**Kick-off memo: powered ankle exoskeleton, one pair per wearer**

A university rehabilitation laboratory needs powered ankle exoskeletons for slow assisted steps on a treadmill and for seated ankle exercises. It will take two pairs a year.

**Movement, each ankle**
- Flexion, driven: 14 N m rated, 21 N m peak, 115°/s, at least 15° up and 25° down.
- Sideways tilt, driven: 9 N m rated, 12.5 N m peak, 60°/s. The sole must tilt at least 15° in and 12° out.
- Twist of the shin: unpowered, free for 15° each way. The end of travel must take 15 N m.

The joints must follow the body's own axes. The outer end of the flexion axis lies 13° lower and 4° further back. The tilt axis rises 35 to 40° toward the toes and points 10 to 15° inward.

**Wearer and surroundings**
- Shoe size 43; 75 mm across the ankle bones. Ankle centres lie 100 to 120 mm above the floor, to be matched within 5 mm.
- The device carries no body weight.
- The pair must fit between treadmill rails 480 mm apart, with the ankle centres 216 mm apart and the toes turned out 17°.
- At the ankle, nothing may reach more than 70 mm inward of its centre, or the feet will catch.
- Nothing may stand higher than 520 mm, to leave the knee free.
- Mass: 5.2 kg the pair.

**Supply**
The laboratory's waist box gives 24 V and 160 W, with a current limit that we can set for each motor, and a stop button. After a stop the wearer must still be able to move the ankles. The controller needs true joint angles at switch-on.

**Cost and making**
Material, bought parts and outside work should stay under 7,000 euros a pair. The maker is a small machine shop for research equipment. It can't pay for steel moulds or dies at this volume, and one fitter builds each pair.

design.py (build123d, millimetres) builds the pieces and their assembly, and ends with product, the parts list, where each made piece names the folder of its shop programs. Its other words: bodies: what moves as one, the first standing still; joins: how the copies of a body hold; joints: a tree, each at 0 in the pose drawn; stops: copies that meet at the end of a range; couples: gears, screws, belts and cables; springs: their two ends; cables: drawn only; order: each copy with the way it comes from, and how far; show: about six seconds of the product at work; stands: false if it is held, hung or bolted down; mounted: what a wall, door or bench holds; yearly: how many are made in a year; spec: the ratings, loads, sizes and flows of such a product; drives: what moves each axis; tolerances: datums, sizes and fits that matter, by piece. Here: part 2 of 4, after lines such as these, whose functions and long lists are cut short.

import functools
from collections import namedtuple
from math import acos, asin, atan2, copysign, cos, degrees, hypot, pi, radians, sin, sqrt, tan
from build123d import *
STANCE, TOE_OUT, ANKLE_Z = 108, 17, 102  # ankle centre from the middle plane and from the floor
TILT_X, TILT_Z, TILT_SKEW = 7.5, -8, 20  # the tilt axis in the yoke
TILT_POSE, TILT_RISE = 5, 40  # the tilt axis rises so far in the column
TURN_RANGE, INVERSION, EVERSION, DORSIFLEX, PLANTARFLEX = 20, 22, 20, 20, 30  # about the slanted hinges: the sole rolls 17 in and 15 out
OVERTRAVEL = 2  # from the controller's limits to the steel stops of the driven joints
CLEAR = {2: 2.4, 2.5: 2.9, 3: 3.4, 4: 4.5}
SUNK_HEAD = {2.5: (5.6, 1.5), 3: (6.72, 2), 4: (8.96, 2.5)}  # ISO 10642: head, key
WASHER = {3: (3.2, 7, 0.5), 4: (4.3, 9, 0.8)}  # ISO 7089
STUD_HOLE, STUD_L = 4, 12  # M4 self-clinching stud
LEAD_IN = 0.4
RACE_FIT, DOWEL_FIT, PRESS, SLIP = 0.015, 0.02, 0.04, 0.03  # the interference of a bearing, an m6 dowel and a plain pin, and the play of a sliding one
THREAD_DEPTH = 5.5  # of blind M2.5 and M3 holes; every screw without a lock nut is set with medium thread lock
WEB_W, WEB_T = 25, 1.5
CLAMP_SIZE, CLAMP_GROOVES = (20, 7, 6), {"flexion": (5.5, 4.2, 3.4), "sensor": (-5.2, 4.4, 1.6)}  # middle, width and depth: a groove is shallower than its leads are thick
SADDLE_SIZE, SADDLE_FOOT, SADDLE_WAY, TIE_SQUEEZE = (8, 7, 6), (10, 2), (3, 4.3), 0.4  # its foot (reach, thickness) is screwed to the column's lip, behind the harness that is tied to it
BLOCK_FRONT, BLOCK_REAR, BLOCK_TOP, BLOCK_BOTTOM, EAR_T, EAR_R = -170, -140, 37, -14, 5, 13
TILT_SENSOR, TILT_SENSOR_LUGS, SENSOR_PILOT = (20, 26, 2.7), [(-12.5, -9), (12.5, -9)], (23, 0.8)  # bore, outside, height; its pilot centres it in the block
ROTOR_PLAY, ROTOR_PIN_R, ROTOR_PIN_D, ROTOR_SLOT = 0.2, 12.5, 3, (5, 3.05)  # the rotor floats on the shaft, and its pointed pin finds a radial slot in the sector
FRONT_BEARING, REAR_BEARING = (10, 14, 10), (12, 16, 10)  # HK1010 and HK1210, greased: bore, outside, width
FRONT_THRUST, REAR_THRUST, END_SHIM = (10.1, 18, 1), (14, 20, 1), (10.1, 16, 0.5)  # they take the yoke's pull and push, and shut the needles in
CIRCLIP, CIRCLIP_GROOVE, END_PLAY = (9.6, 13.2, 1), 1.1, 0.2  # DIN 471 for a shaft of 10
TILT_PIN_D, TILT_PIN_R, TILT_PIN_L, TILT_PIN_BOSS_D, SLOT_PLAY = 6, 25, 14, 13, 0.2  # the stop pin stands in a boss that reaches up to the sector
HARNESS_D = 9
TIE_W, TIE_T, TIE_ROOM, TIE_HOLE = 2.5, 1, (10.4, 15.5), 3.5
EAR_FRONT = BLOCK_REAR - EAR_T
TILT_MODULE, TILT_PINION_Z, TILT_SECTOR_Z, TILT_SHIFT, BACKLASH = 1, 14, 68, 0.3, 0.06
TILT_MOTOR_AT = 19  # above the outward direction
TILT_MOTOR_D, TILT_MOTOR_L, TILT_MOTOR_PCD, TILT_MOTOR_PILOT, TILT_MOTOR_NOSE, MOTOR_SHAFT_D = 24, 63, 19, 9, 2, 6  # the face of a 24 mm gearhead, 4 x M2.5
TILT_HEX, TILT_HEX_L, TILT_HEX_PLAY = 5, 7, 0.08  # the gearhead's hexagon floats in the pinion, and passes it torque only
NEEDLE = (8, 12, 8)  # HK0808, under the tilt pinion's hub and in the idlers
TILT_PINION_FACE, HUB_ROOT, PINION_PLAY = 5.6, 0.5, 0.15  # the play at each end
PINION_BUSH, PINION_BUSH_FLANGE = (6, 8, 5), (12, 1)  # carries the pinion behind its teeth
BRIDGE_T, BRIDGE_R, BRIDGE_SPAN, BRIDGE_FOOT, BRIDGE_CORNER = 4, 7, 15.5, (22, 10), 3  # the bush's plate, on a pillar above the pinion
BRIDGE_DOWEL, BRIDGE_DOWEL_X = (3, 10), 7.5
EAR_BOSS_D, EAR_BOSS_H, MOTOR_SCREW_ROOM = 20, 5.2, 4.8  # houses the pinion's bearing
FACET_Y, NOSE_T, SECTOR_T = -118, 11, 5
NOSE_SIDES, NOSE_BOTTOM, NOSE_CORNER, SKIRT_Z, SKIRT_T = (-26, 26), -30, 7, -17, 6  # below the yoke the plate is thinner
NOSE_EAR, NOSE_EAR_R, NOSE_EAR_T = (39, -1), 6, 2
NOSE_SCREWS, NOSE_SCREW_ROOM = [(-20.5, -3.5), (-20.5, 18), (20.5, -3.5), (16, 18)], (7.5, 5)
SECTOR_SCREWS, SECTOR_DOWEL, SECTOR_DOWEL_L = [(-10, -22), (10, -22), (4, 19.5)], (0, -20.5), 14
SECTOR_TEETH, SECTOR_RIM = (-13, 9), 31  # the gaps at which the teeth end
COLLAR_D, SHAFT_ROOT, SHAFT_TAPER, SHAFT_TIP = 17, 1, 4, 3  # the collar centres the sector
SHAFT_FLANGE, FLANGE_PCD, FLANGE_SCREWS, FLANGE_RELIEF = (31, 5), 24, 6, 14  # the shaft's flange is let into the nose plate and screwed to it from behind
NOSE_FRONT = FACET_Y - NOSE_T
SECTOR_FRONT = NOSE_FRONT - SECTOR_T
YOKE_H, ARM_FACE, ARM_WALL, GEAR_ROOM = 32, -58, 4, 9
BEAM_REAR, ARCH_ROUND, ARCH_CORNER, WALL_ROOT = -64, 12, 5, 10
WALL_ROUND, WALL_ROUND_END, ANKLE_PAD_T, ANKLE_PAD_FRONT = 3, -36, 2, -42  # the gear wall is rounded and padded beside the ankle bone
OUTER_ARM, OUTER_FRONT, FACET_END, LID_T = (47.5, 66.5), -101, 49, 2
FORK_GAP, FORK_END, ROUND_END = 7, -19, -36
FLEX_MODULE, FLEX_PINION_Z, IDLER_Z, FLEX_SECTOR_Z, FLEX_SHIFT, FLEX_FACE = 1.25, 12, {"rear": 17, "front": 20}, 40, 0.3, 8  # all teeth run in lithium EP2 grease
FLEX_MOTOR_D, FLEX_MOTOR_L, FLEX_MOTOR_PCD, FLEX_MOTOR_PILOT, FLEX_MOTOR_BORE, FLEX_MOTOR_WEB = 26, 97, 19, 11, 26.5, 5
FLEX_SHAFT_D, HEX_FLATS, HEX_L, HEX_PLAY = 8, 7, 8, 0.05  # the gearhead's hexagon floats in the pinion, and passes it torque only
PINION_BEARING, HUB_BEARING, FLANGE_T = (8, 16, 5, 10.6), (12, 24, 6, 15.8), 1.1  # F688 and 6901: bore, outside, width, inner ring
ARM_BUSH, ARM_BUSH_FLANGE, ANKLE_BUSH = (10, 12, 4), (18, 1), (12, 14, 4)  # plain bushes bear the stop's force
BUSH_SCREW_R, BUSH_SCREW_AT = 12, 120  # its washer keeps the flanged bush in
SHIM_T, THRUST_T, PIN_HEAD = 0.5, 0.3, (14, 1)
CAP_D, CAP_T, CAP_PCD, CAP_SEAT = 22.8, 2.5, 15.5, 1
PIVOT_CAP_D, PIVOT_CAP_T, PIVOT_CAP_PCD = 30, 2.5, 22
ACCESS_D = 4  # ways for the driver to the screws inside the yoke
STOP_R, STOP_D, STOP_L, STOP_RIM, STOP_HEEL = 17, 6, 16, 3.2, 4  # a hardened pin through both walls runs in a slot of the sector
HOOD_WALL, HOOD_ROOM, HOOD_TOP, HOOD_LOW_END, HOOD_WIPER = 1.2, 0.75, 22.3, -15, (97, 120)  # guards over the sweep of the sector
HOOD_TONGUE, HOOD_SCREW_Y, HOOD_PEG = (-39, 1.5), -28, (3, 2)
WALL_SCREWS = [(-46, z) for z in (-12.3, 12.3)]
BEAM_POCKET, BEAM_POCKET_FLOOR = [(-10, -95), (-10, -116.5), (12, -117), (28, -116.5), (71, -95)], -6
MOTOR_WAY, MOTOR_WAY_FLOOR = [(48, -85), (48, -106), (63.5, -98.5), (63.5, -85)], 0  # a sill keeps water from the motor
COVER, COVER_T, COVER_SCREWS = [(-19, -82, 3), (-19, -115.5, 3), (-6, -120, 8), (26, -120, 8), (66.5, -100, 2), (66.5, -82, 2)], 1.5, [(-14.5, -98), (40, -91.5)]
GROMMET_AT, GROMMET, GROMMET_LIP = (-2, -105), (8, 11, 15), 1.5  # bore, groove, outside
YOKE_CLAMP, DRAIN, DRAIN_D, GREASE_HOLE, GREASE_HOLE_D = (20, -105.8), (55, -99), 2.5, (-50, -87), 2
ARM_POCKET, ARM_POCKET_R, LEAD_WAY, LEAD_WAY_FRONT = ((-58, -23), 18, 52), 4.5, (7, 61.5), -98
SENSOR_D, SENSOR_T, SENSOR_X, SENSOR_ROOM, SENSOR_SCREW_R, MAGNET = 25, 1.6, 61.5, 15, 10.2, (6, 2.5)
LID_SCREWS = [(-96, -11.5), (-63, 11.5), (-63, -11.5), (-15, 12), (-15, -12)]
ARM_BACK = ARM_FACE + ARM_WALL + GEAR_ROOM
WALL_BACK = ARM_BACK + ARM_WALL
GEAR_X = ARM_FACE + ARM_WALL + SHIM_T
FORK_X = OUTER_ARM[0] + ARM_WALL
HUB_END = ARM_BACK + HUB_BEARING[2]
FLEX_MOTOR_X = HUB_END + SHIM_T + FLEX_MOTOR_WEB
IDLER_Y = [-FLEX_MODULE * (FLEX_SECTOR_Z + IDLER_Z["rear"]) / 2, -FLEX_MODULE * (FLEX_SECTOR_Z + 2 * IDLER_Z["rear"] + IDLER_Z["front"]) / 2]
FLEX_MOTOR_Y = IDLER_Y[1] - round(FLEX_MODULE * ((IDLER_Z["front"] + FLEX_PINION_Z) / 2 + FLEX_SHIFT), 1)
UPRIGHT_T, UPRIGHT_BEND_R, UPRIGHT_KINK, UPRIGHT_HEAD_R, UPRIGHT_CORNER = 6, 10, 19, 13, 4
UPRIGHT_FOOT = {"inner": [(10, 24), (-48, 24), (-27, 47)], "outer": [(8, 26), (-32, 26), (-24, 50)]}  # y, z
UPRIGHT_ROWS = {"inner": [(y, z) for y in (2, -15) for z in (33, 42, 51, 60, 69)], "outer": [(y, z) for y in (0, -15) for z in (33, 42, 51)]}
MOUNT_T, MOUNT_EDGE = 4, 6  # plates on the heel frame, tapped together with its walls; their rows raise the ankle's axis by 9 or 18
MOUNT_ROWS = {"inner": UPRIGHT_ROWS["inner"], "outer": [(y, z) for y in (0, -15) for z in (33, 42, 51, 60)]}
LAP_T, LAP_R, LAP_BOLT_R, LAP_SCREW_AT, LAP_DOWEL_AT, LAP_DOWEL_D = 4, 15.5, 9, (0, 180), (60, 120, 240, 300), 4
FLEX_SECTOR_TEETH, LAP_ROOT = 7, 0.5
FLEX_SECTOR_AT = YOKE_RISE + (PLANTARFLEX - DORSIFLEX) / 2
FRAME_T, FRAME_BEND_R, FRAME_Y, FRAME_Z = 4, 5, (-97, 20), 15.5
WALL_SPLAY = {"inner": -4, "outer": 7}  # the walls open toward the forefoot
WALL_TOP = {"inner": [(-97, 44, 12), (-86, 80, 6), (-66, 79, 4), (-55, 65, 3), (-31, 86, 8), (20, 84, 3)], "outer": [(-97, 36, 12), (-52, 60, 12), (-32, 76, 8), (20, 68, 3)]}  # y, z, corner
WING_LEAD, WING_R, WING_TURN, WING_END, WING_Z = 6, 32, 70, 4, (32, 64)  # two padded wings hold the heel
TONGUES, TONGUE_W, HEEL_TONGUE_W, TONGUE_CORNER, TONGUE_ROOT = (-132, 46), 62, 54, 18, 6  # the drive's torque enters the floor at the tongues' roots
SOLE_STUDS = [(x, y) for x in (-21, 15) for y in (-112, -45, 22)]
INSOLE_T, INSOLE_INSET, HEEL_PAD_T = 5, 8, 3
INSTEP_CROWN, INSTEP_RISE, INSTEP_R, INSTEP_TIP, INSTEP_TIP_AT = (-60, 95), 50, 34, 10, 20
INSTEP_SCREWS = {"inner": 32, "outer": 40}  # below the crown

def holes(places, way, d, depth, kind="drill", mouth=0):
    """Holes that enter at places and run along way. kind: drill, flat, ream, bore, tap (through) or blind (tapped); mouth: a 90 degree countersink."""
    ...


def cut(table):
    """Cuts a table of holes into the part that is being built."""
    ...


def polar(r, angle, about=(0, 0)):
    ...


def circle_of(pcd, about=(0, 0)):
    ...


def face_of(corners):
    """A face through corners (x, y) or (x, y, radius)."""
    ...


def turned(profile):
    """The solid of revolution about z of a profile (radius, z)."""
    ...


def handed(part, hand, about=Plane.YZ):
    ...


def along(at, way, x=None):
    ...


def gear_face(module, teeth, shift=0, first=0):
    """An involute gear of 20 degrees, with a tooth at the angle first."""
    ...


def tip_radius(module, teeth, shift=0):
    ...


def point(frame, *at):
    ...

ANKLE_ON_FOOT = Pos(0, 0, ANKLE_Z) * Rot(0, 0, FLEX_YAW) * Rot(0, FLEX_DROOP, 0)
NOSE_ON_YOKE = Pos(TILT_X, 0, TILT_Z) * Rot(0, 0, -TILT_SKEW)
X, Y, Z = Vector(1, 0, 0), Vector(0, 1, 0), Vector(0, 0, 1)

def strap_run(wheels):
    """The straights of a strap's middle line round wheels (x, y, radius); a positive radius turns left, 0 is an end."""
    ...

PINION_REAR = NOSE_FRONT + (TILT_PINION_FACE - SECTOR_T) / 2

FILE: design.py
def make_cable_tie(room):
    """The loop starts at the origin, where it passes through its hole, and runs along +y."""
    wide, long = room
    with BuildPart() as tie:
        with BuildSketch():
            with Locations((0, long / 2 + TIE_T / 2)):
                RectangleRounded(wide + 2 * TIE_T, long + 2 * TIE_T, TIE_T + 0.5)
                RectangleRounded(wide, long, 0.5, mode=Mode.SUBTRACT)
        extrude(amount=TIE_W / 2, both=True)
        with Locations((wide / 2 + TIE_T + 1.5, long - 3)):
            Box(3.6, 4.4, 4.4)
    return tie.part


def make_saddle():
    """On z = 0, with the harness along y."""
    (low, high), (reach, thick) = SADDLE_WAY, SADDLE_FOOT
    with BuildPart() as saddle:
        Box(*SADDLE_SIZE, align=(Align.CENTER, Align.CENTER, Align.MIN))
        with Locations((0, 0, (low + high) / 2)):
            Box(SADDLE_SIZE[0], TIE_W + 0.5, high - low, mode=Mode.SUBTRACT)
        with BuildSketch():
            Rectangle(SADDLE_SIZE[0], reach, align=(Align.CENTER, Align.MIN))
            with Locations((0, reach)):
                Circle(SADDLE_SIZE[0] / 2)
                Circle(CLEAR[3] / 2, mode=Mode.SUBTRACT)
        extrude(amount=thick)
    return saddle.part


def make_saddle_tie():
    """Drawn tight round the harness and the saddle's bridge."""
    r, low = (HARNESS_D - TIE_SQUEEZE) / 2, SADDLE_WAY[1]
    middle = SADDLE_SIZE[2] + r
    with BuildPart() as tie:
        with BuildSketch(Plane.XZ):
            for wall, mode in ((TIE_T, Mode.ADD), (0, Mode.SUBTRACT)):
                add(face_of([(-r - wall, low - wall, 0.2 + wall), (r + wall, low - wall, 0.2 + wall), (r + wall, middle), (-r - wall, middle)]), mode=mode)
                with Locations((0, middle)):
                    Circle(r + wall, mode=mode)
        extrude(amount=TIE_W / 2, both=True)
        with Locations((r + TIE_T + 1.5, 0, SADDLE_SIZE[2])):
            Box(3.6, 4.4, 4.4)
    return tie.part


def make_lead_clamp():
    """It seats on z = 0, and presses the leads, which run along y, against that face."""
    with BuildPart() as clamp:
        with BuildSketch():
            RectangleRounded(*CLAMP_SIZE[:2], 1)
        extrude(amount=CLAMP_SIZE[2])
        with BuildSketch(Plane.XZ):
            for middle, wide, deep in CLAMP_GROOVES.values():
                with Locations((middle, 0)):
                    RectangleRounded(wide, 2 * deep, deep / 2)
        extrude(amount=CLAMP_SIZE[1], both=True, mode=Mode.SUBTRACT)
        cut(holes([(0, 0, 0)], Z, CLEAR[3], CLAMP_SIZE[2]))
    return clamp.part


# ================================================================ tilt drive
def make_tilt_motor():
    """24 mm planetary gearmotor, from its mounting face along +z: gearhead, dark band, can, encoder under a screwed cap."""
    r, l = TILT_MOTOR_D / 2, TILT_MOTOR_L
    with BuildPart() as motor:
        add(turned([(MOTOR_SHAFT_D / 2 + 0.03, -TILT_MOTOR_NOSE), (TILT_MOTOR_PILOT / 2 - 0.01, -TILT_MOTOR_NOSE), (TILT_MOTOR_PILOT / 2 - 0.01, 0), (r, 0), (r, 19), (r - 0.5, 19), (r - 0.5, 21.5), (r, 21.5), (r, 38), (r - 0.7, 38), (r - 0.7, l - 9), (r, l - 9), (r, l - 0.4), (r - 0.4, l), (6, l), (5.5, l + 0.8), (0, l + 0.8), (0, 10), (MOTOR_SHAFT_D / 2 + 0.03, 10)]))
        cut(holes([(*at, 0) for at in circle_of(TILT_MOTOR_PCD)], Z, 2.5, 4) + holes([(*at, l) for at in circle_of(TILT_MOTOR_PCD)], -Z, 3.6, 1.4))
        with Locations([(*at, l - 1.4) for at in circle_of(TILT_MOTOR_PCD)]):
            Cylinder(1.4, 1, align=(Align.CENTER, Align.CENTER, Align.MIN))
    return motor.part


def hexagon(flats):
    return [polar(flats / sqrt(3), 60 * k) for k in range(6)]


def solid_of(profile):
    return turned([(0, profile[0][1]), *profile, (0, profile[-1][1])])


def gearhead_shaft(d, shoulder, flats, length):
    """A gearhead's hardened shaft, ordered to length with a hexagon; z = 0 is the mounting face."""
    tip = -shoulder - length
    with BuildPart() as shaft:
        extrude(Pos(0, 0, -shoulder) * face_of(hexagon(flats)), length, dir=-Z)
        add(solid_of([(flats / 2 - 0.2, tip), (d / 2, tip + 0.7), (d / 2, 0)]), mode=Mode.INTERSECT)
        add(solid_of([(d / 2, -shoulder), (d / 2, 10)]))
    return shaft.part


def make_tilt_output():
    return gearhead_shaft(MOTOR_SHAFT_D, TILT_MOTOR_NOSE, TILT_HEX, TILT_HEX_L - 0.5)


TILT_PINION_L = PINION_REAR - EAR_FRONT - TILT_MOTOR_NOSE - PINION_PLAY
TILT_PINION_TIP, JOURNAL_L = tip_radius(TILT_MODULE, TILT_PINION_Z, TILT_SHIFT), PINION_BUSH[2]
TILT_PINION_SEATS = [(PINION_BUSH[0], -JOURNAL_L, -HUB_ROOT), (NEEDLE[0], TILT_PINION_FACE + HUB_ROOT, TILT_PINION_L)]  # diameter, from, to
TILT_PINION_PILOT = holes([(0, 0, TILT_PINION_L)], -Z, TILT_HEX + 0.1, TILT_HEX_L + 1.5, mouth=MOTOR_SHAFT_D + 0.2)  # with room for the broach's chips


def tilt_pinion_profile(rim, stock=0):
    """From the rear face of the teeth: the journal behind them, and the hub in front."""
    journal, hub = ((d + stock) / 2 for d, _, _ in TILT_PINION_SEATS)
    return [(journal - LEAD_IN, -JOURNAL_L), (journal, LEAD_IN - JOURNAL_L), (journal, 0, HUB_ROOT), (rim, 0), (rim, TILT_PINION_FACE), (hub, TILT_PINION_FACE, HUB_ROOT), (hub, TILT_PINION_L - 0.3), (hub - 0.3, TILT_PINION_L)]


def make_tilt_pinion():
    """Cut on its own shaft, between needles in the block's ear and a bush in the bridge, which take the teeth's force off the gearhead."""
    with BuildPart() as pinion:
        add(solid_of(tilt_pinion_profile(NEEDLE[0] / 2 + 1)))
        extrude(gear_face(TILT_MODULE, TILT_PINION_Z, TILT_SHIFT), TILT_PINION_FACE, dir=Z)
        cut(TILT_PINION_PILOT)
        hex_socket(TILT_HEX + TILT_HEX_PLAY, TILT_PINION_L, TILT_HEX_L)
    return pinion.part


BRIDGE_HOLES = (
    holes([(0, 0, BRIDGE_T)], -Z, PINION_BUSH[1], BRIDGE_T, "ream", PINION_BUSH[1] + 2 * LEAD_IN)
    + holes([(side * BRIDGE_DOWEL_X, BRIDGE_SPAN, BRIDGE_T) for side in (-1, 1)], -Z, BRIDGE_DOWEL[0], BRIDGE_T, "ream", BRIDGE_DOWEL[0] + 2 * LEAD_IN)
    + holes([(0, BRIDGE_SPAN, 0)], Z, CLEAR[4], BRIDGE_T, mouth=SUNK_HEAD[4][0] + 0.2)
)


def make_pinion_bridge():
    half, low, high = BRIDGE_FOOT[0] / 2, BRIDGE_SPAN - BRIDGE_FOOT[1] / 2, BRIDGE_SPAN + BRIDGE_FOOT[1] / 2 + 1
    ((_, eye, _),) = strap_run([(half, low, 0), (0, 0, -BRIDGE_R)])
    with BuildPart() as bridge:
        with BuildSketch():
            add(face_of([(eye.X, eye.Y), (half, low, 5), (half, high, BRIDGE_CORNER), (-half, high, BRIDGE_CORNER), (-half, low, 5), (-eye.X, eye.Y)]))
            Circle(BRIDGE_R)
        extrude(amount=BRIDGE_T)
        cut(BRIDGE_HOLES)
    return bridge.part


TILT_SECTOR_HOLES = (
    holes([(0, 0, -SECTOR_T / 2)], Z, COLLAR_D, SECTOR_T, "bore", COLLAR_D + 2 * LEAD_IN)
    + holes([(*at, -SECTOR_T / 2) for at in SECTOR_SCREWS], Z, CLEAR[4], SECTOR_T)
    + holes([(*SECTOR_DOWEL, -SECTOR_T / 2)], Z, 4, SECTOR_T, "ream", 4 + 2 * LEAD_IN)
)


def stop_slot(r, pin_d, start, end):
    """The slot whose ends meet a pin at those two angles."""
    short = degrees(SLOT_PLAY / r)
    return SlotArc(Edge.make_circle(r, start_angle=start + short, end_angle=end - short), pin_d + 2 * SLOT_PLAY, mode=Mode.SUBTRACT)


def make_tilt_sector(teeth=True):
    a, b = (360 * (gap + 0.5) / TILT_SECTOR_Z for gap in SECTOR_TEETH)
    tip, side = tip_radius(TILT_MODULE, TILT_SECTOR_Z, -TILT_SHIFT), NOSE_SIDES[0] + 4
    with BuildPart() as sector:
        with BuildSketch():
            add(face_of([(side, NOSE_BOTTOM + 2, 10), (polar(SECTOR_RIM, a)[0], NOSE_BOTTOM + 2), (SECTOR_RIM, 0), (SECTOR_RIM, SECTOR_RIM), (-4, SECTOR_RIM), (side, 4, 10)]))
            Circle(SECTOR_RIM, mode=Mode.INTERSECT)
            add((gear_face(TILT_MODULE, TILT_SECTOR_Z, -TILT_SHIFT) if teeth else Circle(tip, mode=Mode.PRIVATE)) & face_of([(0, 0), polar(3 * tip, a), polar(3 * tip, b)]))
            with Locations(Rot(0, 0, TILT_MOTOR_AT - TILT_POSE)):
                stop_slot(TILT_PIN_R, TILT_PIN_D, -EVERSION - OVERTRAVEL, INVERSION + OVERTRAVEL)
            with Locations((0, ROTOR_PIN_R)):
                SlotOverall(*ROTOR_SLOT, rotation=90, mode=Mode.SUBTRACT)
        extrude(amount=SECTOR_T / 2, both=True)
        cut(TILT_SECTOR_HOLES)
    return sector.part


NOSE_TOP = YOKE_H / 2 - TILT_Z
FLANGE_BACK = SECTOR_T + SHAFT_ROOT + SHAFT_FLANGE[1]  # behind the sector's front
FLANGE_HOLES = [polar(FLANGE_PCD / 2, 360 * k / FLANGE_SCREWS) for k in range(FLANGE_SCREWS)]
NOSE_FLOOR = FACET_Y - SECTOR_FRONT - FLANGE_BACK
NOSE_HOLES = (
    holes([(0, NOSE_FRONT, 0)], Y, SHAFT_FLANGE[0], FLANGE_BACK - SECTOR_T, "bore", SHAFT_FLANGE[0] + 2 * LEAD_IN)
    + holes([(0, FACET_Y, 0)], -Y, FLANGE_RELIEF, NOSE_T)
    + holes([(x, FACET_Y, z) for x, z in FLANGE_HOLES], -Y, CLEAR[4], NOSE_FLOOR, mouth=SUNK_HEAD[4][0] + 0.2)
    + [hole for x, z in SECTOR_SCREWS for hole in holes([(x, NOSE_FRONT, z)], Y, 4, SKIRT_T if z < SKIRT_Z else NOSE_T, "tap")]
    + holes([(SECTOR_DOWEL[0], NOSE_FRONT, SECTOR_DOWEL[1])], Y, 4 - DOWEL_FIT, SKIRT_T, "ream", 4 + 2 * LEAD_IN)
    + holes([(x, FACET_Y, z) for x, z in NOSE_SCREWS], -Y, CLEAR[4], NOSE_T)
    + holes([(x, NOSE_FRONT, z) for x, z in NOSE_SCREWS], Y, *NOSE_SCREW_ROOM, "flat")
    + holes([(NOSE_EAR[0], FACET_Y, NOSE_EAR[1])], -Y, CLEAR[3], NOSE_EAR_T)
)


def make_nose_plate(hand):
    inner, outer = NOSE_SIDES
    with BuildPart() as plate:
        extrude(Plane.XZ.offset(-FACET_Y) * face_of([(inner, NOSE_BOTTOM, NOSE_CORNER), (13, NOSE_BOTTOM, NOSE_CORNER), (outer, SKIRT_Z + 2, NOSE_CORNER), (outer, NOSE_TOP, 9), (inner, NOSE_TOP, 3)]), NOSE_T)
        with BuildSketch(Plane.XZ.offset(-FACET_Y)):
            add(face_of([(outer - 1, -12), (outer, -12), (outer, NOSE_EAR[1] - NOSE_EAR_R, 4.5), (NOSE_EAR[0], NOSE_EAR[1] - NOSE_EAR_R), (NOSE_EAR[0], NOSE_EAR[1] + NOSE_EAR_R), (outer, NOSE_EAR[1] + NOSE_EAR_R, 4.5), (outer, 12), (outer - 1, 12)]))
            with Locations(NOSE_EAR):
                Circle(NOSE_EAR_R)
        extrude(amount=NOSE_EAR_T)
        with Locations((0, NOSE_FRONT + SKIRT_T, SKIRT_Z)):
            Box(2 * (outer - inner), NOSE_T, SKIRT_Z - NOSE_BOTTOM, align=(Align.CENTER, Align.MIN, Align.MAX), mode=Mode.SUBTRACT)
        cut(NOSE_HOLES)
    return handed(plate.part, hand)


SHORT = 0.3  # a shaft ends so far inside what its end screw clamps
COLLAR_L = SECTOR_FRONT - BLOCK_REAR - END_PLAY / 2
SHAFT_STEP = SECTOR_FRONT - BLOCK_REAR + REAR_THRUST[2] + REAR_BEARING[2] + 3
GROOVE_AT = SECTOR_FRONT - BLOCK_FRONT + END_SHIM[2]
SHAFT_L = SECTOR_FRONT - BLOCK_FRONT + SHAFT_TIP
TILT_SHAFT_HOLES, SHAFT_CENTRE = holes([(*at, -FLANGE_BACK) for at in FLANGE_HOLES], Z, 4, SHAFT_FLANGE[1], "tap"), holes([(0, 0, SHAFT_L)], -Z, 3, 3, mouth=4.5)
TILT_SHAFT_SEATS = [  # diameter, from, to
    (SHAFT_FLANGE[0] - SLIP, -FLANGE_BACK, SHAFT_FLANGE[1] - FLANGE_BACK), (COLLAR_D - SLIP, -SECTOR_T, COLLAR_L), (REAR_BEARING[0], COLLAR_L + SHAFT_ROOT, SHAFT_STEP), (FRONT_BEARING[0], SHAFT_STEP + SHAFT_TAPER, SHAFT_L),
]


def tilt_shaft_profile(stock=0):
    """From the sector's front: the flange and the collar's seat behind it, and both raceways in front."""
    flange, collar, rear, front = ((d + stock) / 2 for d, _, _ in TILT_SHAFT_SEATS)
    root = SHAFT_FLANGE[1] - FLANGE_BACK
    return [(flange - LEAD_IN, -FLANGE_BACK), (flange, LEAD_IN - FLANGE_BACK), (flange, root), (collar, root, SHAFT_ROOT), (collar, COLLAR_L - LEAD_IN), (collar - LEAD_IN, COLLAR_L), (rear, COLLAR_L, SHAFT_ROOT),
            (rear, SHAFT_STEP), (front, SHAFT_STEP + SHAFT_TAPER), (front, SHAFT_L - 0.6), (front - 0.6, SHAFT_L)]


def make_tilt_shaft():
    """One solid piece with its flange, case-hardened over both fillets: it carries the flexion drive's reaction in bending."""
    with BuildPart() as shaft:
        add(solid_of(tilt_shaft_profile()))
        add(Pos(0, 0, GROOVE_AT) * make_ring(CIRCLIP[0], COLLAR_D, CIRCLIP_GROOVE), mode=Mode.SUBTRACT)
        cut(TILT_SHAFT_HOLES + SHAFT_CENTRE)
    return shaft.part


def make_turned(profile, table):
    with BuildPart() as piece:
        add(solid_of(profile))
        cut(table)
    return piece.part


def make_circlip():
    bore, outside, thick = CIRCLIP
    lugs = [(side * 2.1, -bore / 2 - 1.7) for side in (-1, 1)]
    with BuildPart() as clip:
        with BuildSketch():
            Circle(outside / 2)
            with Locations(lugs):
                Circle(1.6)
                Circle(0.75, mode=Mode.SUBTRACT)
            Circle(bore / 2, mode=Mode.SUBTRACT)
            Rectangle(1.2, outside, align=(Align.CENTER, Align.MAX), mode=Mode.SUBTRACT)
        extrude(amount=thick)
    return clip.part


def make_sensor_rotor():
    """It turns in its case and floats round the shaft's collar; an arm behind the case carries the driving pin."""
    bore, _, high = TILT_SENSOR
    inside, outside, pin, back, front = (COLLAR_D + ROTOR_PLAY) / 2, bore / 2 - 0.05, ROTOR_PIN_D / 2, -1.5, high - 0.4
    with BuildPart() as rotor:
        with BuildSketch(Plane.XY.offset(-0.3)):
            with Locations((0, ROTOR_PIN_R + pin + 0.5)):
                Rectangle(ROTOR_PIN_D + 2, ROTOR_PIN_R + pin + 1 - outside, align=(Align.CENTER, Align.MAX))
        extrude(amount=back + 0.3)
        add(turned([(inside + 0.6, back), (outside, back), (outside, front), (inside, front), (inside, back + 0.6)]))
        add(Pos(0, ROTOR_PIN_R, back) * solid_of([(0.3, -5.5), (pin, -3.5), (pin, 0)]))
    return rotor.part


def make_tilt_sensor():
    """Flat hollow-shaft angle sensor with two lugs. Its pilot also centres the rear thrust washer."""
    bore, outside, high = TILT_SENSOR
    with BuildPart() as case:
        with BuildSketch():
            Circle(outside / 2)
            with Locations(TILT_SENSOR_LUGS):
                Circle(3.5)
                Circle(CLEAR[3] / 2, mode=Mode.SUBTRACT)
            Circle(bore / 2, mode=Mode.SUBTRACT)
        extrude(amount=high)
        add(Pos(0, 0, high) * make_ring(REAR_THRUST[1] + 0.4, SENSOR_PILOT[0] - SLIP, SENSOR_PILOT[1]))
    return case.part


# ================================================================ yoke
def facet_y(x):
    """The face that carries the nose plate."""
    return (FACET_Y + (TILT_X - x) * sin(radians(TILT_SKEW))) / cos(radians(TILT_SKEW))


def on_facet(places):
    return [point(NOSE_ON_YOKE, x, FACET_Y, z) for x, z in places]


INTO_FACET = Vector(*polar(1, 90 - TILT_SKEW))
APEX = on_facet([(FACET_END, 0)])[0]
PIVOT, PINION, STOP = [(0, 0)], [(FLEX_MOTOR_Y, 0)], [(-STOP_R, 0)]
IDLERS = [(y, 0) for y in IDLER_Y]
BUSH_SCREW = [polar(BUSH_SCREW_R, 180 - BUSH_SCREW_AT)]
FLEX_MOTOR_SCREWS = circle_of(FLEX_MOTOR_PCD, PINION[0])
SENSOR_SCREWS = [(0, s * SENSOR_SCREW_R) for s in (-1, 1)]
ARCH_TOOL = ARCH_CORNER + ARCH_ROUND
ROUNDINGS = {  # radius, the cutter's pilot, and its way, with the metal on the right
    "arch": (ARCH_ROUND, ARCH_CORNER, [(WALL_BACK + ARCH_TOOL + 1, BEAM_REAR + ARCH_CORNER), (OUTER_ARM[0] - ARCH_CORNER, BEAM_REAR + ARCH_CORNER), (OUTER_ARM[0] - ARCH_CORNER, ROUND_END)]),
    "gear wall": (WALL_ROUND, WALL_ROUND, [(WALL_BACK + WALL_ROUND, YOKE_H / 2), (WALL_BACK + WALL_ROUND, WALL_ROUND_END)]),
}
MOTOR_SCREW_X = FLEX_MOTOR_X - FLEX_MOTOR_WEB / 2


def across(x, places):
    """Places (y, z) of an arm, at that x."""
    return [(x, y, z) for y, z in places]


YOKE_HOLES = (
    holes(across(OUTER_ARM[1], PINION), -X, FLEX_MOTOR_BORE, OUTER_ARM[1] - FLEX_MOTOR_X, "flat")
    + holes(across(OUTER_ARM[1], PIVOT), -X, SENSOR_D + 1, OUTER_ARM[1] - SENSOR_X, "flat")
    + holes(across(OUTER_ARM[1], PIVOT), -X, SENSOR_ROOM, OUTER_ARM[1] - FORK_X - FORK_GAP + 1, "flat")
    + holes(across(SENSOR_X, SENSOR_SCREWS), -X, 2, SENSOR_X - FORK_X - FORK_GAP, "tap")
    + holes(across(SENSOR_X, circle_of(PIVOT_CAP_PCD)), -X, CLEAR[3], SENSOR_X - FORK_X - FORK_GAP)  # the way for drill and tap to the cap's holes
    + holes(across(FORK_X, circle_of(PIVOT_CAP_PCD)), -X, 2.5, ARM_WALL, "tap")
    + holes(across(OUTER_ARM[1], LID_SCREWS), -X, 3, THREAD_DEPTH, "blind")
    + holes(across(OUTER_ARM[1], WALL_SCREWS), -X, ACCESS_D, OUTER_ARM[1] - OUTER_ARM[0])
    + holes([(*YOKE_CLAMP, BEAM_POCKET_FLOOR)], -Z, 3, YOKE_H / 2 + BEAM_POCKET_FLOOR, "tap")
    + holes([(*DRAIN, -YOKE_H / 2)], Z, DRAIN_D, YOKE_H / 2 + BEAM_POCKET_FLOOR)
    + holes([(*at, YOKE_H / 2) for at in COVER_SCREWS], -Z, 3, THREAD_DEPTH, "blind")
    + holes(across(ARM_BACK, PINION), X, HUB_BEARING[1] - RACE_FIT, HUB_BEARING[2], "bore", HUB_BEARING[1] + 2 * LEAD_IN)
    + holes(across(HUB_END, PINION), X, HUB_BEARING[1] - 2.5, SHIM_T, "flat")
    + holes(across(HUB_END, PINION), X, FLEX_MOTOR_PILOT, FLEX_MOTOR_X - HUB_END, "ream")
    + holes(across(HUB_END, FLEX_MOTOR_SCREWS), X, MOTOR_SCREW_ROOM, MOTOR_SCREW_X - HUB_END, "flat")
    + holes(across(MOTOR_SCREW_X, FLEX_MOTOR_SCREWS), X, CLEAR[2.5], FLEX_MOTOR_X - MOTOR_SCREW_X)
    + holes(across(ARM_BACK, IDLERS), X, NEEDLE[0] - PRESS, ARM_WALL + WALL_ROOT - 3, "ream", NEEDLE[0] + 2 * LEAD_IN)
    + holes(across(ARM_BACK, PIVOT), X, ANKLE_BUSH[1], FORK_X - ARM_BACK, "ream", ANKLE_BUSH[1] + 2 * LEAD_IN)  # both seats in line
    + holes(across(ARM_BACK, circle_of(PIVOT_CAP_PCD)), X, ACCESS_D, ARM_WALL)
    + holes(across(ARM_BACK, WALL_SCREWS), X, CLEAR[3], ARM_WALL)
    + holes(across(ARM_BACK, STOP), X, STOP_D - DOWEL_FIT, ARM_WALL, "ream", STOP_D + 2 * LEAD_IN)
    + holes(on_facet(NOSE_SCREWS[2:]), INTO_FACET, 4, 9.5, "blind")
    + holes(on_facet([NOSE_EAR]), INTO_FACET, 3, 7, "blind")
)


def arm_side(front):
    """An arm seen along the flexion axis: round about the ankle, square at front."""
    with BuildSketch() as side:
        Circle(YOKE_H / 2)
        Rectangle(-front, YOKE_H, align=(Align.MAX, Align.CENTER))
    return side.sketch


def rounding(radius, pilot, path):
    """What rounds an upper edge of the yoke. Along the arch it makes the beam a barrel about its motor."""
    with BuildSketch(Plane.XZ) as half:
        with Locations((0, YOKE_H / 2 - radius)):
            Rectangle(pilot + radius, radius, align=Align.MIN)
        with Locations((pilot + radius, YOKE_H / 2 - radius)):
            Circle(radius, mode=Mode.SUBTRACT)
    with BuildPart() as sweep:
        for x, y in path:
            revolve(Pos(x, y) * half.sketch, Axis((x, y, 0), Z))
        for start, end, way in strap_run([(x, y, 0) for x, y in path]):
            extrude(Pos(start) * Rot(0, 0, way - 90) * half.sketch, (end - start).length, dir=end - start)
    return sweep.part


def yoke_plan():
    """From above: the gear wall, the beam with its facet, and the outer arm with its fork."""
    r = YOKE_H / 2
    return face_of([(ARM_BACK, r), (ARM_BACK, facet_y(ARM_BACK)), (APEX.X, APEX.Y), (OUTER_ARM[1], OUTER_FRONT), (OUTER_ARM[1], r), (FORK_X + FORK_GAP, r), (FORK_X + FORK_GAP, FORK_END, 3.2), (FORK_X, FORK_END, 3.2), (FORK_X, r),
                    (OUTER_ARM[0], r), (OUTER_ARM[0], BEAM_REAR, ARCH_CORNER), (WALL_BACK, BEAM_REAR, WALL_ROOT), (WALL_BACK, r)])


def beam_pocket(corners):
    return face_of([(*at, 4.2) for at in corners])


@functools.cache
def make_yoke(hand):
    if hand < 0:
        return handed(make_yoke(1), hand)
    (near, far), high, floor = ARM_POCKET
    with BuildPart() as yoke:
        extrude(yoke_plan(), YOKE_H / 2, both=True)
        extrude(Plane.YZ * arm_side(APEX.Y - 1), 100, both=True, mode=Mode.INTERSECT)
        for edge in ROUNDINGS.values():
            upper = rounding(*edge)
            add([upper, upper.mirror(Plane.XY)], mode=Mode.SUBTRACT)
        extrude(Pos(0, 0, BEAM_POCKET_FLOOR) * beam_pocket(BEAM_POCKET), YOKE_H, mode=Mode.SUBTRACT)
        extrude(Pos(0, 0, MOTOR_WAY_FLOOR) * beam_pocket(MOTOR_WAY), YOKE_H, mode=Mode.SUBTRACT)
        with BuildSketch(Plane.YZ.offset(floor)):
            with Locations(((near + far) / 2, 0)):
                RectangleRounded(far - near, high, ARM_POCKET_R)
        extrude(amount=YOKE_H, mode=Mode.SUBTRACT)
        with BuildSketch(Plane.YZ.offset(LEAD_WAY[1])):
            with Locations((LEAD_WAY_FRONT / 2, 0)):
                SlotOverall(-LEAD_WAY_FRONT, LEAD_WAY[0])
        extrude(amount=YOKE_H, mode=Mode.SUBTRACT)
        cut(YOKE_HOLES)
    return yoke.part


ARM_FLOOR = ARM_FACE + ARM_WALL
ARM_HOLES = (
    holes(across(ARM_FLOOR, PIVOT), -X, ARM_BUSH[1], ARM_WALL, "ream")
    + holes(across(ARM_FACE, PIVOT), X, ARM_BUSH_FLANGE[0] + 0.2, ARM_BUSH_FLANGE[1], "flat")
    + holes(across(ARM_FACE + ARM_BUSH_FLANGE[1], PIVOT), X, ARM_BUSH[1], 1, "mouth", ARM_BUSH[1] + 2 * LEAD_IN)
    + holes(across(ARM_FLOOR, PINION), -X, PINION_BEARING[1] + 2.5, FLANGE_T, "flat")
    + holes(across(ARM_FLOOR - FLANGE_T, PINION), -X, PINION_BEARING[1] - RACE_FIT, ARM_WALL - FLANGE_T, "bore", PINION_BEARING[1] + LEAD_IN)
    + holes(across(ARM_FLOOR, IDLERS), -X, NEEDLE[0] + SLIP, ARM_WALL, "ream", NEEDLE[0] + 2 * LEAD_IN)
    + holes(across(ARM_FLOOR, STOP), -X, STOP_D + 0.05, ARM_FLOOR - WALL_BACK + STOP_L + 0.1, "flat", STOP_D + 2 * LEAD_IN)
    + holes(across(ARM_FACE, [at for idler in IDLERS for at in circle_of(CAP_PCD, idler)]), X, 2.5, ARM_WALL, "tap")
    + holes(across(ARM_FACE, BUSH_SCREW), X, 3, ARM_WALL, "tap")
    + holes(across(ARM_BACK, WALL_SCREWS), -X, 3, 7.5, "blind")
    + holes(on_facet(NOSE_SCREWS[:2]), INTO_FACET, 4, 9.5, "blind")
)
ROOM_X = ARM_BACK - GEAR_ROOM / 2
ARM_EDGE_HOLES = holes([(*GREASE_HOLE, -YOKE_H / 2)], Z, GREASE_HOLE_D, 13) + [
    hole for s in (-1, 1) for hole in holes([(ROOM_X, HOOD_SCREW_Y, s * YOKE_H / 2)], -Z * s, 3, 7.5, "tap") + holes([(ROOM_X, IDLER_Y[0], s * YOKE_H / 2)], -Z * s, HOOD_PEG[0] + 0.2, 4)
]

def make_inner_arm(hand):
    room = lambda teeth, shift=0: tip_radius(FLEX_MODULE, teeth, shift) + 0.65
    with BuildPart() as arm:
        extrude(Plane.YZ.offset(ARM_FACE) * arm_side(APEX.Y), ARM_BACK - ARM_FACE)
        split(bisect_by=Plane((ARM_FACE, facet_y(ARM_FACE), 0), z_dir=INTO_FACET))
        with BuildSketch(Plane.YZ.offset(ARM_BACK)):
            Circle(room(FLEX_SECTOR_Z))
            for at, teeth in zip(IDLERS, IDLER_Z.values()):
                with Locations(at):
                    Circle(room(teeth))
            with Locations(PINION):
                Circle(room(FLEX_PINION_Z, FLEX_SHIFT))
        extrude(amount=-GEAR_ROOM, mode=Mode.SUBTRACT)
        cut(ARM_HOLES + ARM_EDGE_HOLES)
    return handed(arm.part, hand)


LID_HOLES = holes([(*at, LID_T / 2) for at in LID_SCREWS], -Z, CLEAR[3], LID_T)


def make_yoke_lid():
    with BuildPart() as lid:
        extrude(arm_side(OUTER_FRONT), LID_T / 2, both=True)
        cut(LID_HOLES)
    return lid.part


def make_beam_cover():
    with BuildPart() as cover:
        with BuildSketch():
            add(face_of(COVER))
            with Locations(COVER_SCREWS):
                Circle(CLEAR[3] / 2, mode=Mode.SUBTRACT)
            with Locations(GROMMET_AT):
                Circle(GROMMET[1] / 2, mode=Mode.SUBTRACT)
        extrude(amount=COVER_T / 2, both=True)
    return cover.part


def make_grommet():
    bore, groove, outside = (d / 2 for d in GROMMET)
    half = [(bore, COVER_T / 2 + GROMMET_LIP), (outside - 1, COVER_T / 2 + GROMMET_LIP), (outside, COVER_T / 2), (groove, COVER_T / 2)]
    return turned(half + [(r, -z) for r, z in half[::-1]])


def make_gear_hood(side):
    """It shuts the gear room where the sector's teeth swing out of the arm; side is +1 above, where a wiper reaches down to the hub, and -1 below, where the upright passes."""
    r, edge, wall, half = tip_radius(FLEX_MODULE, FLEX_SECTOR_Z) + HOOD_ROOM, YOKE_H / 2, HOOD_WALL, GEAR_ROOM / 2
    front, tongue = HOOD_TONGUE
    upright = lambda corners: face_of([(y, side * z, *more) for y, z, *more in corners])
    if side > 0:
        rear = polar(edge, 180 - HOOD_WIPER[1])
        outside = [(front, 0), (front, HOOD_TOP + wall), (-6, HOOD_TOP + wall, 8), (rear[0], rear[1] + wall), (rear[0], 0)]
        inside = [(front, 0), (front, HOOD_TOP), (-6.5, HOOD_TOP, 7), (rear[0] - 3.5, rear[1] + wall), (rear[0] - 3.5, 0)]
    else:
        outside = inside = [(front, 0), (front, 2 * r), (HOOD_LOW_END, 2 * r), (HOOD_LOW_END, 0)]
    with BuildPart() as hood:
        with BuildSketch():
            Circle(r + wall)
            add(upright(outside), mode=Mode.INTERSECT)
            add(upright([(front, edge), (front, edge + tongue), (-edge, edge + tongue), (-edge, edge)]))
            add(arm_side(front - 1), mode=Mode.SUBTRACT)
        extrude(amount=half + wall, both=True)
        with BuildSketch():
            Circle(r)
            add(upright(inside), mode=Mode.INTERSECT)
        extrude(amount=half, both=True, mode=Mode.SUBTRACT)
        if side > 0:
            with BuildSketch():
                Circle(edge + 0.5)
                Circle(UPRIGHT_HEAD_R + HOOD_ROOM, mode=Mode.SUBTRACT)
                add(face_of([(0, 0), *(polar(r, 180 - a) for a in HOOD_WIPER)]) & face_of(outside), mode=Mode.INTERSECT)
            extrude(amount=half - 0.25, both=True)
        with Locations(along((IDLER_Y[0], side * edge, 0), -Y * side)):
            Cylinder(HOOD_PEG[0] / 2, HOOD_PEG[1], align=(Align.CENTER, Align.CENTER, Align.MIN))
        cut(holes([(HOOD_SCREW_Y, side * edge, 0)], Y * side, CLEAR[3], tongue))
    return hood.part


def make_ankle_pad():
    with BuildPart() as pad:
        extrude(arm_side(ANKLE_PAD_FRONT), ANKLE_PAD_T / 2, both=True)
    return pad.part


def make_flanged_bush(size, flange_size, mouth=0):
    (bore, outside, long), (flange, thick) = size, flange_size
    r = bore / 2 + 0.01
    return turned([(r + mouth, 0), (flange / 2, 0), (flange / 2, thick), (outside / 2, thick), (outside / 2, long), (r, long), *[(r, mouth)] * bool(mouth)])


CAP_PROFILE = [(CAP_D / 2, 0), (CAP_D / 2, CAP_T - 0.5), (CAP_D / 2 - 0.5, CAP_T)]
CAP_RECESS = holes([(0, 0, 0)], Z, NEEDLE[0] + 0.2, CAP_SEAT, "flat")
CAP_HOLES = holes([(*at, CAP_T) for at in circle_of(CAP_PCD)], -Z, CLEAR[2.5], CAP_T, mouth=SUNK_HEAD[2.5][0] + 0.2)
PIVOT_CAP_PROFILE = [(PIVOT_CAP_D / 2, 0), (PIVOT_CAP_D / 2, PIVOT_CAP_T - 1), (PIVOT_CAP_D / 2 - 1, PIVOT_CAP_T)]
PIVOT_CAP_HOLES = holes([(*at, PIVOT_CAP_T) for at in circle_of(PIVOT_CAP_PCD)], -Z, CLEAR[2.5], PIVOT_CAP_T, mouth=SUNK_HEAD[2.5][0] + 0.2)


def pin_profile(head, seat, journal, length):
    """From the shoulder at z = 0: a head (diameter, length) behind it, a pressed seat of that length, and a journal."""
    pressed, running = (journal + PRESS) / 2, (journal - SLIP) / 2
    return [(head[0] / 2, -head[1]), (head[0] / 2, 0), (pressed, 0), (pressed, seat - LEAD_IN), (running, seat), (running, length - LEAD_IN), (running - LEAD_IN, length)]


# The inner pin alone holds the foot sideways, between its end washer and the thrust washer; its head runs in the gear wall. The outer pin floats.
INNER_PIN_X, OUTER_PIN_X = GEAR_X + FLEX_FACE, FORK_X + SHIM_T + UPRIGHT_T
INNER_PIN_L, INNER_PIN_HEAD = INNER_PIN_X - ARM_FACE + END_PLAY, WALL_BACK - INNER_PIN_X - SHORT
INNER_PIN_PROFILE = pin_profile((ANKLE_BUSH[0] - SLIP, INNER_PIN_HEAD), FLEX_FACE - LAP_T, ARM_BUSH[0], INNER_PIN_L)
INNER_PIN_PROFILE[:1] = [(INNER_PIN_PROFILE[0][0] - LEAD_IN, -INNER_PIN_HEAD), (INNER_PIN_PROFILE[0][0], LEAD_IN - INNER_PIN_HEAD)]
OUTER_PIN_PROFILE = pin_profile(PIN_HEAD, UPRIGHT_T, ANKLE_BUSH[0], OUTER_PIN_X - OUTER_ARM[0] - 2 * SHORT)
INNER_PIN_HOLE = holes([(0, 0, INNER_PIN_L)], -Z, 5, 9, "blind")
OUTER_PIN_HOLE = holes([(0, 0, -PIN_HEAD[1])], Z, MAGNET[0] + 0.05, MAGNET[1], "flat")


def make_idler_cap():
    return make_turned(CAP_PROFILE, CAP_RECESS + CAP_HOLES)


def make_pivot_cap():
    return make_turned(PIVOT_CAP_PROFILE, PIVOT_CAP_HOLES)


def make_inner_ankle_pin():
    return make_turned(INNER_PIN_PROFILE, INNER_PIN_HOLE)


def make_outer_ankle_pin():
    return make_turned(OUTER_PIN_PROFILE, OUTER_PIN_HOLE)


def make_sensor_board():
    with BuildPart() as board:
        with BuildSketch():
            Circle(SENSOR_D / 2)
            with Locations(SENSOR_SCREWS):
                Circle(2.2 / 2, mode=Mode.SUBTRACT)
        extrude(amount=SENSOR_T)
    return board.part


# ================================================================ flexion drive
def make_flexion_motor():
    """26 mm planetary gearmotor, from its mounting face along +z: gearhead, motor, encoder."""
    r, l, bore = FLEX_MOTOR_D / 2, FLEX_MOTOR_L, FLEX_SHAFT_D / 2 + 0.03
    with BuildPart() as motor:
        add(turned([(bore, -2), (FLEX_MOTOR_PILOT / 2 - 0.01, -2), (FLEX_MOTOR_PILOT / 2 - 0.01, 0), (r, 0), (r, 40), (r - 0.5, 40), (r - 0.5, 41), (r, 41), (r, l - 9), (r - 2, l - 9), (r - 2, l), (0, l), (0, 10), (bore, 10)]))
        cut(holes([(*at, 0) for at in circle_of(FLEX_MOTOR_PCD)], Z, 2.5, 5))
    return motor.part


def make_flexion_output():
    return gearhead_shaft(FLEX_SHAFT_D, FLEX_MOTOR_WEB, HEX_FLATS, HEX_L)


PINION_BACK, PINION_FRONT = HUB_END - GEAR_X, SHORT - SHIM_T - PINION_BEARING[2]
PINION_SEATS = [(PINION_BEARING[0], PINION_FRONT, -SHIM_T), (HUB_BEARING[0], FLEX_FACE, PINION_BACK)]  # diameter, from, to
PINION_PILOT = holes([(0, 0, PINION_BACK)], -Z, HEX_FLATS + 0.1, HEX_L + 1.5, mouth=FLEX_SHAFT_D + 2 * LEAD_IN)  # with room for the broach's chips
PINION_END_HOLE = holes([(0, 0, PINION_FRONT)], Z, 3, 4.7, "blind")
IDLER_BORE = holes([(0, 0, FLEX_FACE)], -Z, NEEDLE[1] - RACE_FIT, FLEX_FACE, "ream", NEEDLE[1] + 2 * LEAD_IN)


def flexion_pinion_profile(rim, stock=0):
    """From the outer face of the teeth: journal and collar before them, and the hub behind."""
    journal, hub = ((d + stock) / 2 for d, _, _ in PINION_SEATS)
    collar = PINION_BEARING[3] / 2 - 0.3
    return [(journal - LEAD_IN, PINION_FRONT), (journal, PINION_FRONT + LEAD_IN), (journal, -SHIM_T), (collar, -SHIM_T), (collar, 0), (rim, 0), (rim, FLEX_FACE), (hub, FLEX_FACE), (hub, PINION_BACK - LEAD_IN), (hub - LEAD_IN, PINION_BACK)]


def make_flexion_pinion():
    """Cut on its own shaft, between two ball bearings that take the teeth's force off the gearhead."""
    with BuildPart() as pinion:
        add(solid_of(flexion_pinion_profile(HUB_BEARING[0] / 2 + 0.1)))
        extrude(gear_face(FLEX_MODULE, FLEX_PINION_Z, FLEX_SHIFT), FLEX_FACE, dir=Z)
        cut(PINION_PILOT + PINION_END_HOLE)
        extrude(Pos(0, 0, PINION_BACK) * face_of(hexagon(HEX_FLATS + HEX_PLAY)), HEX_L, dir=-Z, mode=Mode.SUBTRACT)
    return pinion.part


def make_idler(which):
    with BuildPart() as idler:
        extrude(gear_face(FLEX_MODULE, IDLER_Z[which]), FLEX_FACE, dir=Z)
        cut(IDLER_BORE)
    return idler.part


LAP_SCREWS, LAP_DOWELS = ([polar(LAP_BOLT_R, a) for a in angles] for angles in (LAP_SCREW_AT, LAP_DOWEL_AT))
STOP_SWING = (DORSIFLEX + PLANTARFLEX) / 2 + OVERTRAVEL
FLEX_SECTOR_HOLES = (
    holes([(0, 0, FLEX_FACE)], -Z, ARM_BUSH[0], FLEX_FACE - LAP_T, "ream", ARM_BUSH[0] + 2 * LEAD_IN)
    + holes([(*at, LAP_T) for at in LAP_SCREWS], Z, 2.5, FLEX_FACE - LAP_T, "tap")
    + holes([(*at, LAP_T) for at in LAP_DOWELS], Z, LAP_DOWEL_D, FLEX_FACE - LAP_T, "ream", LAP_DOWEL_D + 2 * LEAD_IN)
)


def make_flexion_sector(teeth=True):
    """Teeth of full width on a rim round the stop slot, and a hub of half the width that laps the upright."""
    half, tip, heel = 180 * FLEX_SECTOR_TEETH / FLEX_SECTOR_Z, tip_radius(FLEX_MODULE, FLEX_SECTOR_Z), STOP_SWING + STOP_HEEL
    with BuildPart() as sector:
        with BuildSketch() as outline:
            SlotArc(Edge.make_circle(STOP_R, start_angle=-heel, end_angle=heel), STOP_D + 2 * (SLOT_PLAY + STOP_RIM))
            Circle(UPRIGHT_HEAD_R)
            fillet([outline.vertices().sort_by_distance((*polar(UPRIGHT_HEAD_R, s * (heel + 20)), 0))[0] for s in (-1, 1)], 1.6)
            add((gear_face(FLEX_MODULE, FLEX_SECTOR_Z) if teeth else Circle(tip, mode=Mode.PRIVATE)) & face_of([(0, 0), polar(2 * tip, -half), polar(2 * tip, half)]))
            stop_slot(STOP_R, STOP_D, -STOP_SWING, STOP_SWING)
        extrude(amount=FLEX_FACE)
        add(turned([(0, 0), (LAP_R, 0), (LAP_R, LAP_T, LAP_ROOT), (0, LAP_T)]), mode=Mode.SUBTRACT)
        cut(FLEX_SECTOR_HOLES)
    return sector.part


# ================================================================ foot frame
ACROSS_WALL = {side: point(ANKLE_ON_FOOT.inverse(), *polar(1, splay), ANKLE_Z) for side, splay in WALL_SPLAY.items()}  # in the ankle's frame
KINK = {side: degrees(acos(way.X)) for side, way in ACROSS_WALL.items()}  # brings an upright parallel to its wall
KINK_L = {side: radians(kink) * (UPRIGHT_BEND_R + 0.43 * UPRIGHT_T) for side, kink in KINK.items()}
UPRIGHT_X = {"inner": GEAR_X, "outer": FORK_X + SHIM_T}
INWARD = {"inner": 1, "outer": -1}
SECTOR_PLACE = Rot(-FLEX_SECTOR_AT, 0, 0) * along((GEAR_X, 0, 0), X, -Y)


def upright_place(side):
    """On the ankle: the pivot at the origin, x down the upright and square to its bend, z toward the foot's outer side."""
    return along((UPRIGHT_X[side], 0, 0), X, (0, -ACROSS_WALL[side].Y, -ACROSS_WALL[side].Z))


def upright_bend(side, share):
    """Carries the flat blank to where it lies after that share of the bend."""
    above = UPRIGHT_T + UPRIGHT_BEND_R
    return Pos(UPRIGHT_KINK, 0, above) * Rot(0, -KINK[side] * share, 0) * Pos(-UPRIGHT_KINK - KINK_L[side] * share, 0, -above)


def upright_leg(side):
    return ANKLE_ON_FOOT * upright_place(side) * upright_bend(side, 1)


def wall_place(side):
    """On the foot: the outside of a wall of the heel frame is x = 0, and y runs along it."""
    wall = Plane(upright_leg(side)).offset(UPRIGHT_T + MOUNT_T if side == "inner" else -MOUNT_T)
    return Pos(wall.origin.dot(wall.z_dir) / wall.z_dir.X, 0, 0) * Rot(0, 0, WALL_SPLAY[side])


WALLS = {side: wall_place(side) for side in INWARD}


def on_leg(side, y, z):
    at = point(upright_leg(side).inverse() * WALLS[side], 0, y, z)
    return at.X, at.Y


def upright_blank(side):
    rear, toe, front = (on_leg(side, *at) for at in UPRIGHT_FOOT[side])
    (_, a, _), (b, _, _) = strap_run([(*front, 0), (0, 0, -UPRIGHT_HEAD_R), (*rear, 0)])
    with BuildSketch() as blank:
        add(face_of([(b.X, b.Y), (*rear, UPRIGHT_CORNER), (*toe, UPRIGHT_CORNER), (*front, 15), (a.X, a.Y)]))
        Circle(UPRIGHT_HEAD_R)
    return blank.face()


SECTOR_ON_UPRIGHT = upright_place("inner").inverse() * SECTOR_PLACE


def upright_holes(side):
    bent = upright_bend(side, 1)
    rows = holes([point(bent, *on_leg(side, *at)) for at in UPRIGHT_ROWS[side]], Plane(bent).z_dir, CLEAR[4], UPRIGHT_T)
    if side == "outer":
        return rows + holes([(0, 0, UPRIGHT_T)], -Z, ANKLE_BUSH[0], UPRIGHT_T, "ream", ANKLE_BUSH[0] + 2 * LEAD_IN)
    return (
        rows
        + holes([(0, 0, LAP_T)], -Z, ARM_BUSH[0], LAP_T, "ream", ARM_BUSH[0] + 2 * LEAD_IN)
        + holes([point(SECTOR_ON_UPRIGHT, *at, LAP_T) for at in LAP_DOWELS], -Z, LAP_DOWEL_D, LAP_T, "ream", LAP_DOWEL_D + 2 * LEAD_IN)
        + holes([point(SECTOR_ON_UPRIGHT, *at) for at in LAP_SCREWS], Z, CLEAR[2.5], LAP_T, mouth=SUNK_HEAD[2.5][0] + 0.2)
    )


def make_upright(side, hand):
    blank, bend, bent = upright_blank(side), KINK_L[side], upright_bend(side, 1)
    section = lambda share: (blank & Edge.make_line((UPRIGHT_KINK + bend * share, -60), (UPRIGHT_KINK + bend * share, 60))).edges()[0]
    with BuildPart() as upright:
        extrude(blank.split(Plane.YZ.offset(UPRIGHT_KINK), Keep.BOTTOM), UPRIGHT_T, dir=Z)
        loft([upright_bend(side, share) * Face.extrude(section(share), Z * UPRIGHT_T) for share in (0, 0.5, 1)])
        extrude(bent * blank.split(Plane.YZ.offset(UPRIGHT_KINK + bend)), UPRIGHT_T, dir=Plane(bent).z_dir)
        if side == "inner":
            with Locations((LAP_R, 0, LAP_T)):
                Box(40, 80, UPRIGHT_T, align=(Align.MAX, Align.CENTER, Align.MIN), mode=Mode.SUBTRACT)
        cut(upright_holes(side))
    return handed(upright.part, hand, Plane.XZ)


def mount_holes(side):
    return holes([(*at, -INWARD[side] * MOUNT_T / 2) for at in MOUNT_ROWS[side]], Z * INWARD[side], 4, MOUNT_T, "tap")


def make_mount(side):
    """The upright's screws end in this plate and the wall, short of the foot."""
    (front, rear), (low, high) = ((min(sizes), max(sizes)) for sizes in zip(*MOUNT_ROWS[side]))
    with BuildPart() as mount:
        with BuildSketch():
            with Locations(((front + rear) / 2, (low + high) / 2)):
                RectangleRounded(rear - front + 2 * MOUNT_EDGE, high - low + 2 * MOUNT_EDGE, UPRIGHT_CORNER)
        extrude(amount=MOUNT_T / 2, both=True)
        cut(mount_holes(side))
    return mount.part


FRAME_MIDDLE = round(sum(wall.position.X for wall in WALLS.values()) / 2)
WALL_FOOT = FRAME_Z + FRAME_T + FRAME_BEND_R
FLOOR_EDGE = {side: [tuple(point(wall, INWARD[side] * (FRAME_T + FRAME_BEND_R), y))[:2] for y in FRAME_Y] for side, wall in WALLS.items()}  # where the bends begin: front, rear
INSTEP = Rot(0, 0, sum(WALL_SPLAY.values()) / 2) * along((0, *INSTEP_CROWN), (0, -sin(radians(INSTEP_RISE)), -cos(radians(INSTEP_RISE))), X)  # y points out through the strap's crown


def instep_anchor(side):
    """In the strap's plane: its middle at the stud, a washer off the wall, and the angle at which it runs up the wall."""
    wall, below = INSTEP.inverse() * WALLS[side], -INSTEP_SCREWS[side]
    middle, normal = point(wall, -INWARD[side] * (WASHER[4][2] + WEB_T / 2), 0), Plane(wall).x_dir
    return ((middle.dot(normal) - below * normal.Y) / normal.X, below), 90 + degrees(atan2(normal.Y, normal.X))


INSTEP_HOLE = {side: tuple(point(wall.inverse() * INSTEP, *instep_anchor(side)[0]))[1:] for side, wall in WALLS.items()}


def wall_holes(side, places, d, kind="drill"):
    return holes([point(WALLS[side], 0, *at) for at in places], Plane(WALLS[side]).x_dir * INWARD[side], d, FRAME_T, kind)


FRAME_HOLES = holes([(x, y, FRAME_Z + FRAME_T) for x, y in SOLE_STUDS], -Z, STUD_HOLE, FRAME_T) + [
    hole for side in WALLS for hole in wall_holes(side, MOUNT_ROWS[side], 4, "tap") + wall_holes(side, [INSTEP_HOLE[side]], STUD_HOLE)
]


def frame_floor():
    """The flat that lies on the sole, between the two bends."""
    (inner_front, inner_rear), (outer_front, outer_rear) = FLOOR_EDGE.values()

    def tongue(start, end, tip, wide):
        a, b = (FRAME_MIDDLE + copysign(wide / 2, at[0]) for at in (start, end))
        return [start, (a, start[1], TONGUE_ROOT), (a, tip, TONGUE_CORNER), (b, tip, TONGUE_CORNER), (b, end[1], TONGUE_ROOT), end]

    return face_of(tongue(inner_front, outer_front, TONGUES[0], TONGUE_W) + tongue(outer_rear, inner_rear, TONGUES[1], HEEL_TONGUE_W))


def frame_wall(side):
    """A side wall in (y, z), up to where its wing starts to curl round the heel."""
    return face_of([(FRAME_Y[0], WALL_FOOT), (FRAME_Y[1], WALL_FOOT), (FRAME_Y[1], WING_Z[0]), (FRAME_Y[1] + WING_LEAD, WING_Z[0]), (FRAME_Y[1] + WING_LEAD, WING_Z[1]), (FRAME_Y[1], WING_Z[1]), *WALL_TOP[side][::-1]])


def bent_wall(side):
    s = INWARD[side]
    with BuildPart() as wall:
        extrude(Plane.YZ * frame_wall(side), FRAME_T, dir=X * s)
        foot = Plane.XY.offset(WALL_FOOT) * face_of([(0, FRAME_Y[0]), (s * FRAME_T, FRAME_Y[0]), (s * FRAME_T, FRAME_Y[1]), (0, FRAME_Y[1])])
        revolve(foot, Axis((s * (FRAME_T + FRAME_BEND_R), 0, WALL_FOOT), -Y * s), 90)
        root = Plane.XZ.offset(-FRAME_Y[1] - WING_LEAD) * face_of([(0, WING_Z[0]), (s * FRAME_T, WING_Z[0]), (s * FRAME_T, WING_Z[1]), (0, WING_Z[1])])
        curl = Axis((s * (FRAME_T + WING_R), FRAME_Y[1] + WING_LEAD, 0), -Z * s)
        revolve(root, curl, WING_TURN)
        extrude(root.rotate(curl, WING_TURN), WING_END, dir=Y.rotate(Axis(Vector(), -Z * s), WING_TURN))
    return wall.part


def make_heel_frame(hand):
    with BuildPart() as frame:
        extrude(Pos(0, 0, FRAME_Z) * frame_floor(), FRAME_T)
        for side, wall in WALLS.items():
            add(wall * bent_wall(side))
        cut(FRAME_HOLES)
    return handed(frame.part, hand)


def make_heel_pad(side):
    """Unbroken foam on the inside of a wall."""
    low = FRAME_Z + FRAME_T + INSOLE_T
    with BuildPart() as pad:
        extrude(face_of([(FRAME_Y[0], low), (FRAME_Y[1], low), *WALL_TOP[side][::-1]]), HEEL_PAD_T / 2, both=True)
    return pad.part


def make_wing_pad():
    """Foam on the inside of a wing; it starts along +x, and curls toward +y."""
    half, curl = (WING_Z[1] - WING_Z[0]) / 2, Axis((WING_LEAD, WING_R, 0), Z)
    root = Plane.YZ.offset(WING_LEAD) * face_of([(0, -half), (HEEL_PAD_T, -half), (HEEL_PAD_T, half), (0, half)])
    with BuildPart() as pad:
        extrude(root, WING_LEAD, dir=-X)
        revolve(root, curl, WING_TURN)
        extrude(root.rotate(curl, WING_TURN), WING_END, dir=polar(1, WING_TURN))
    return pad.part
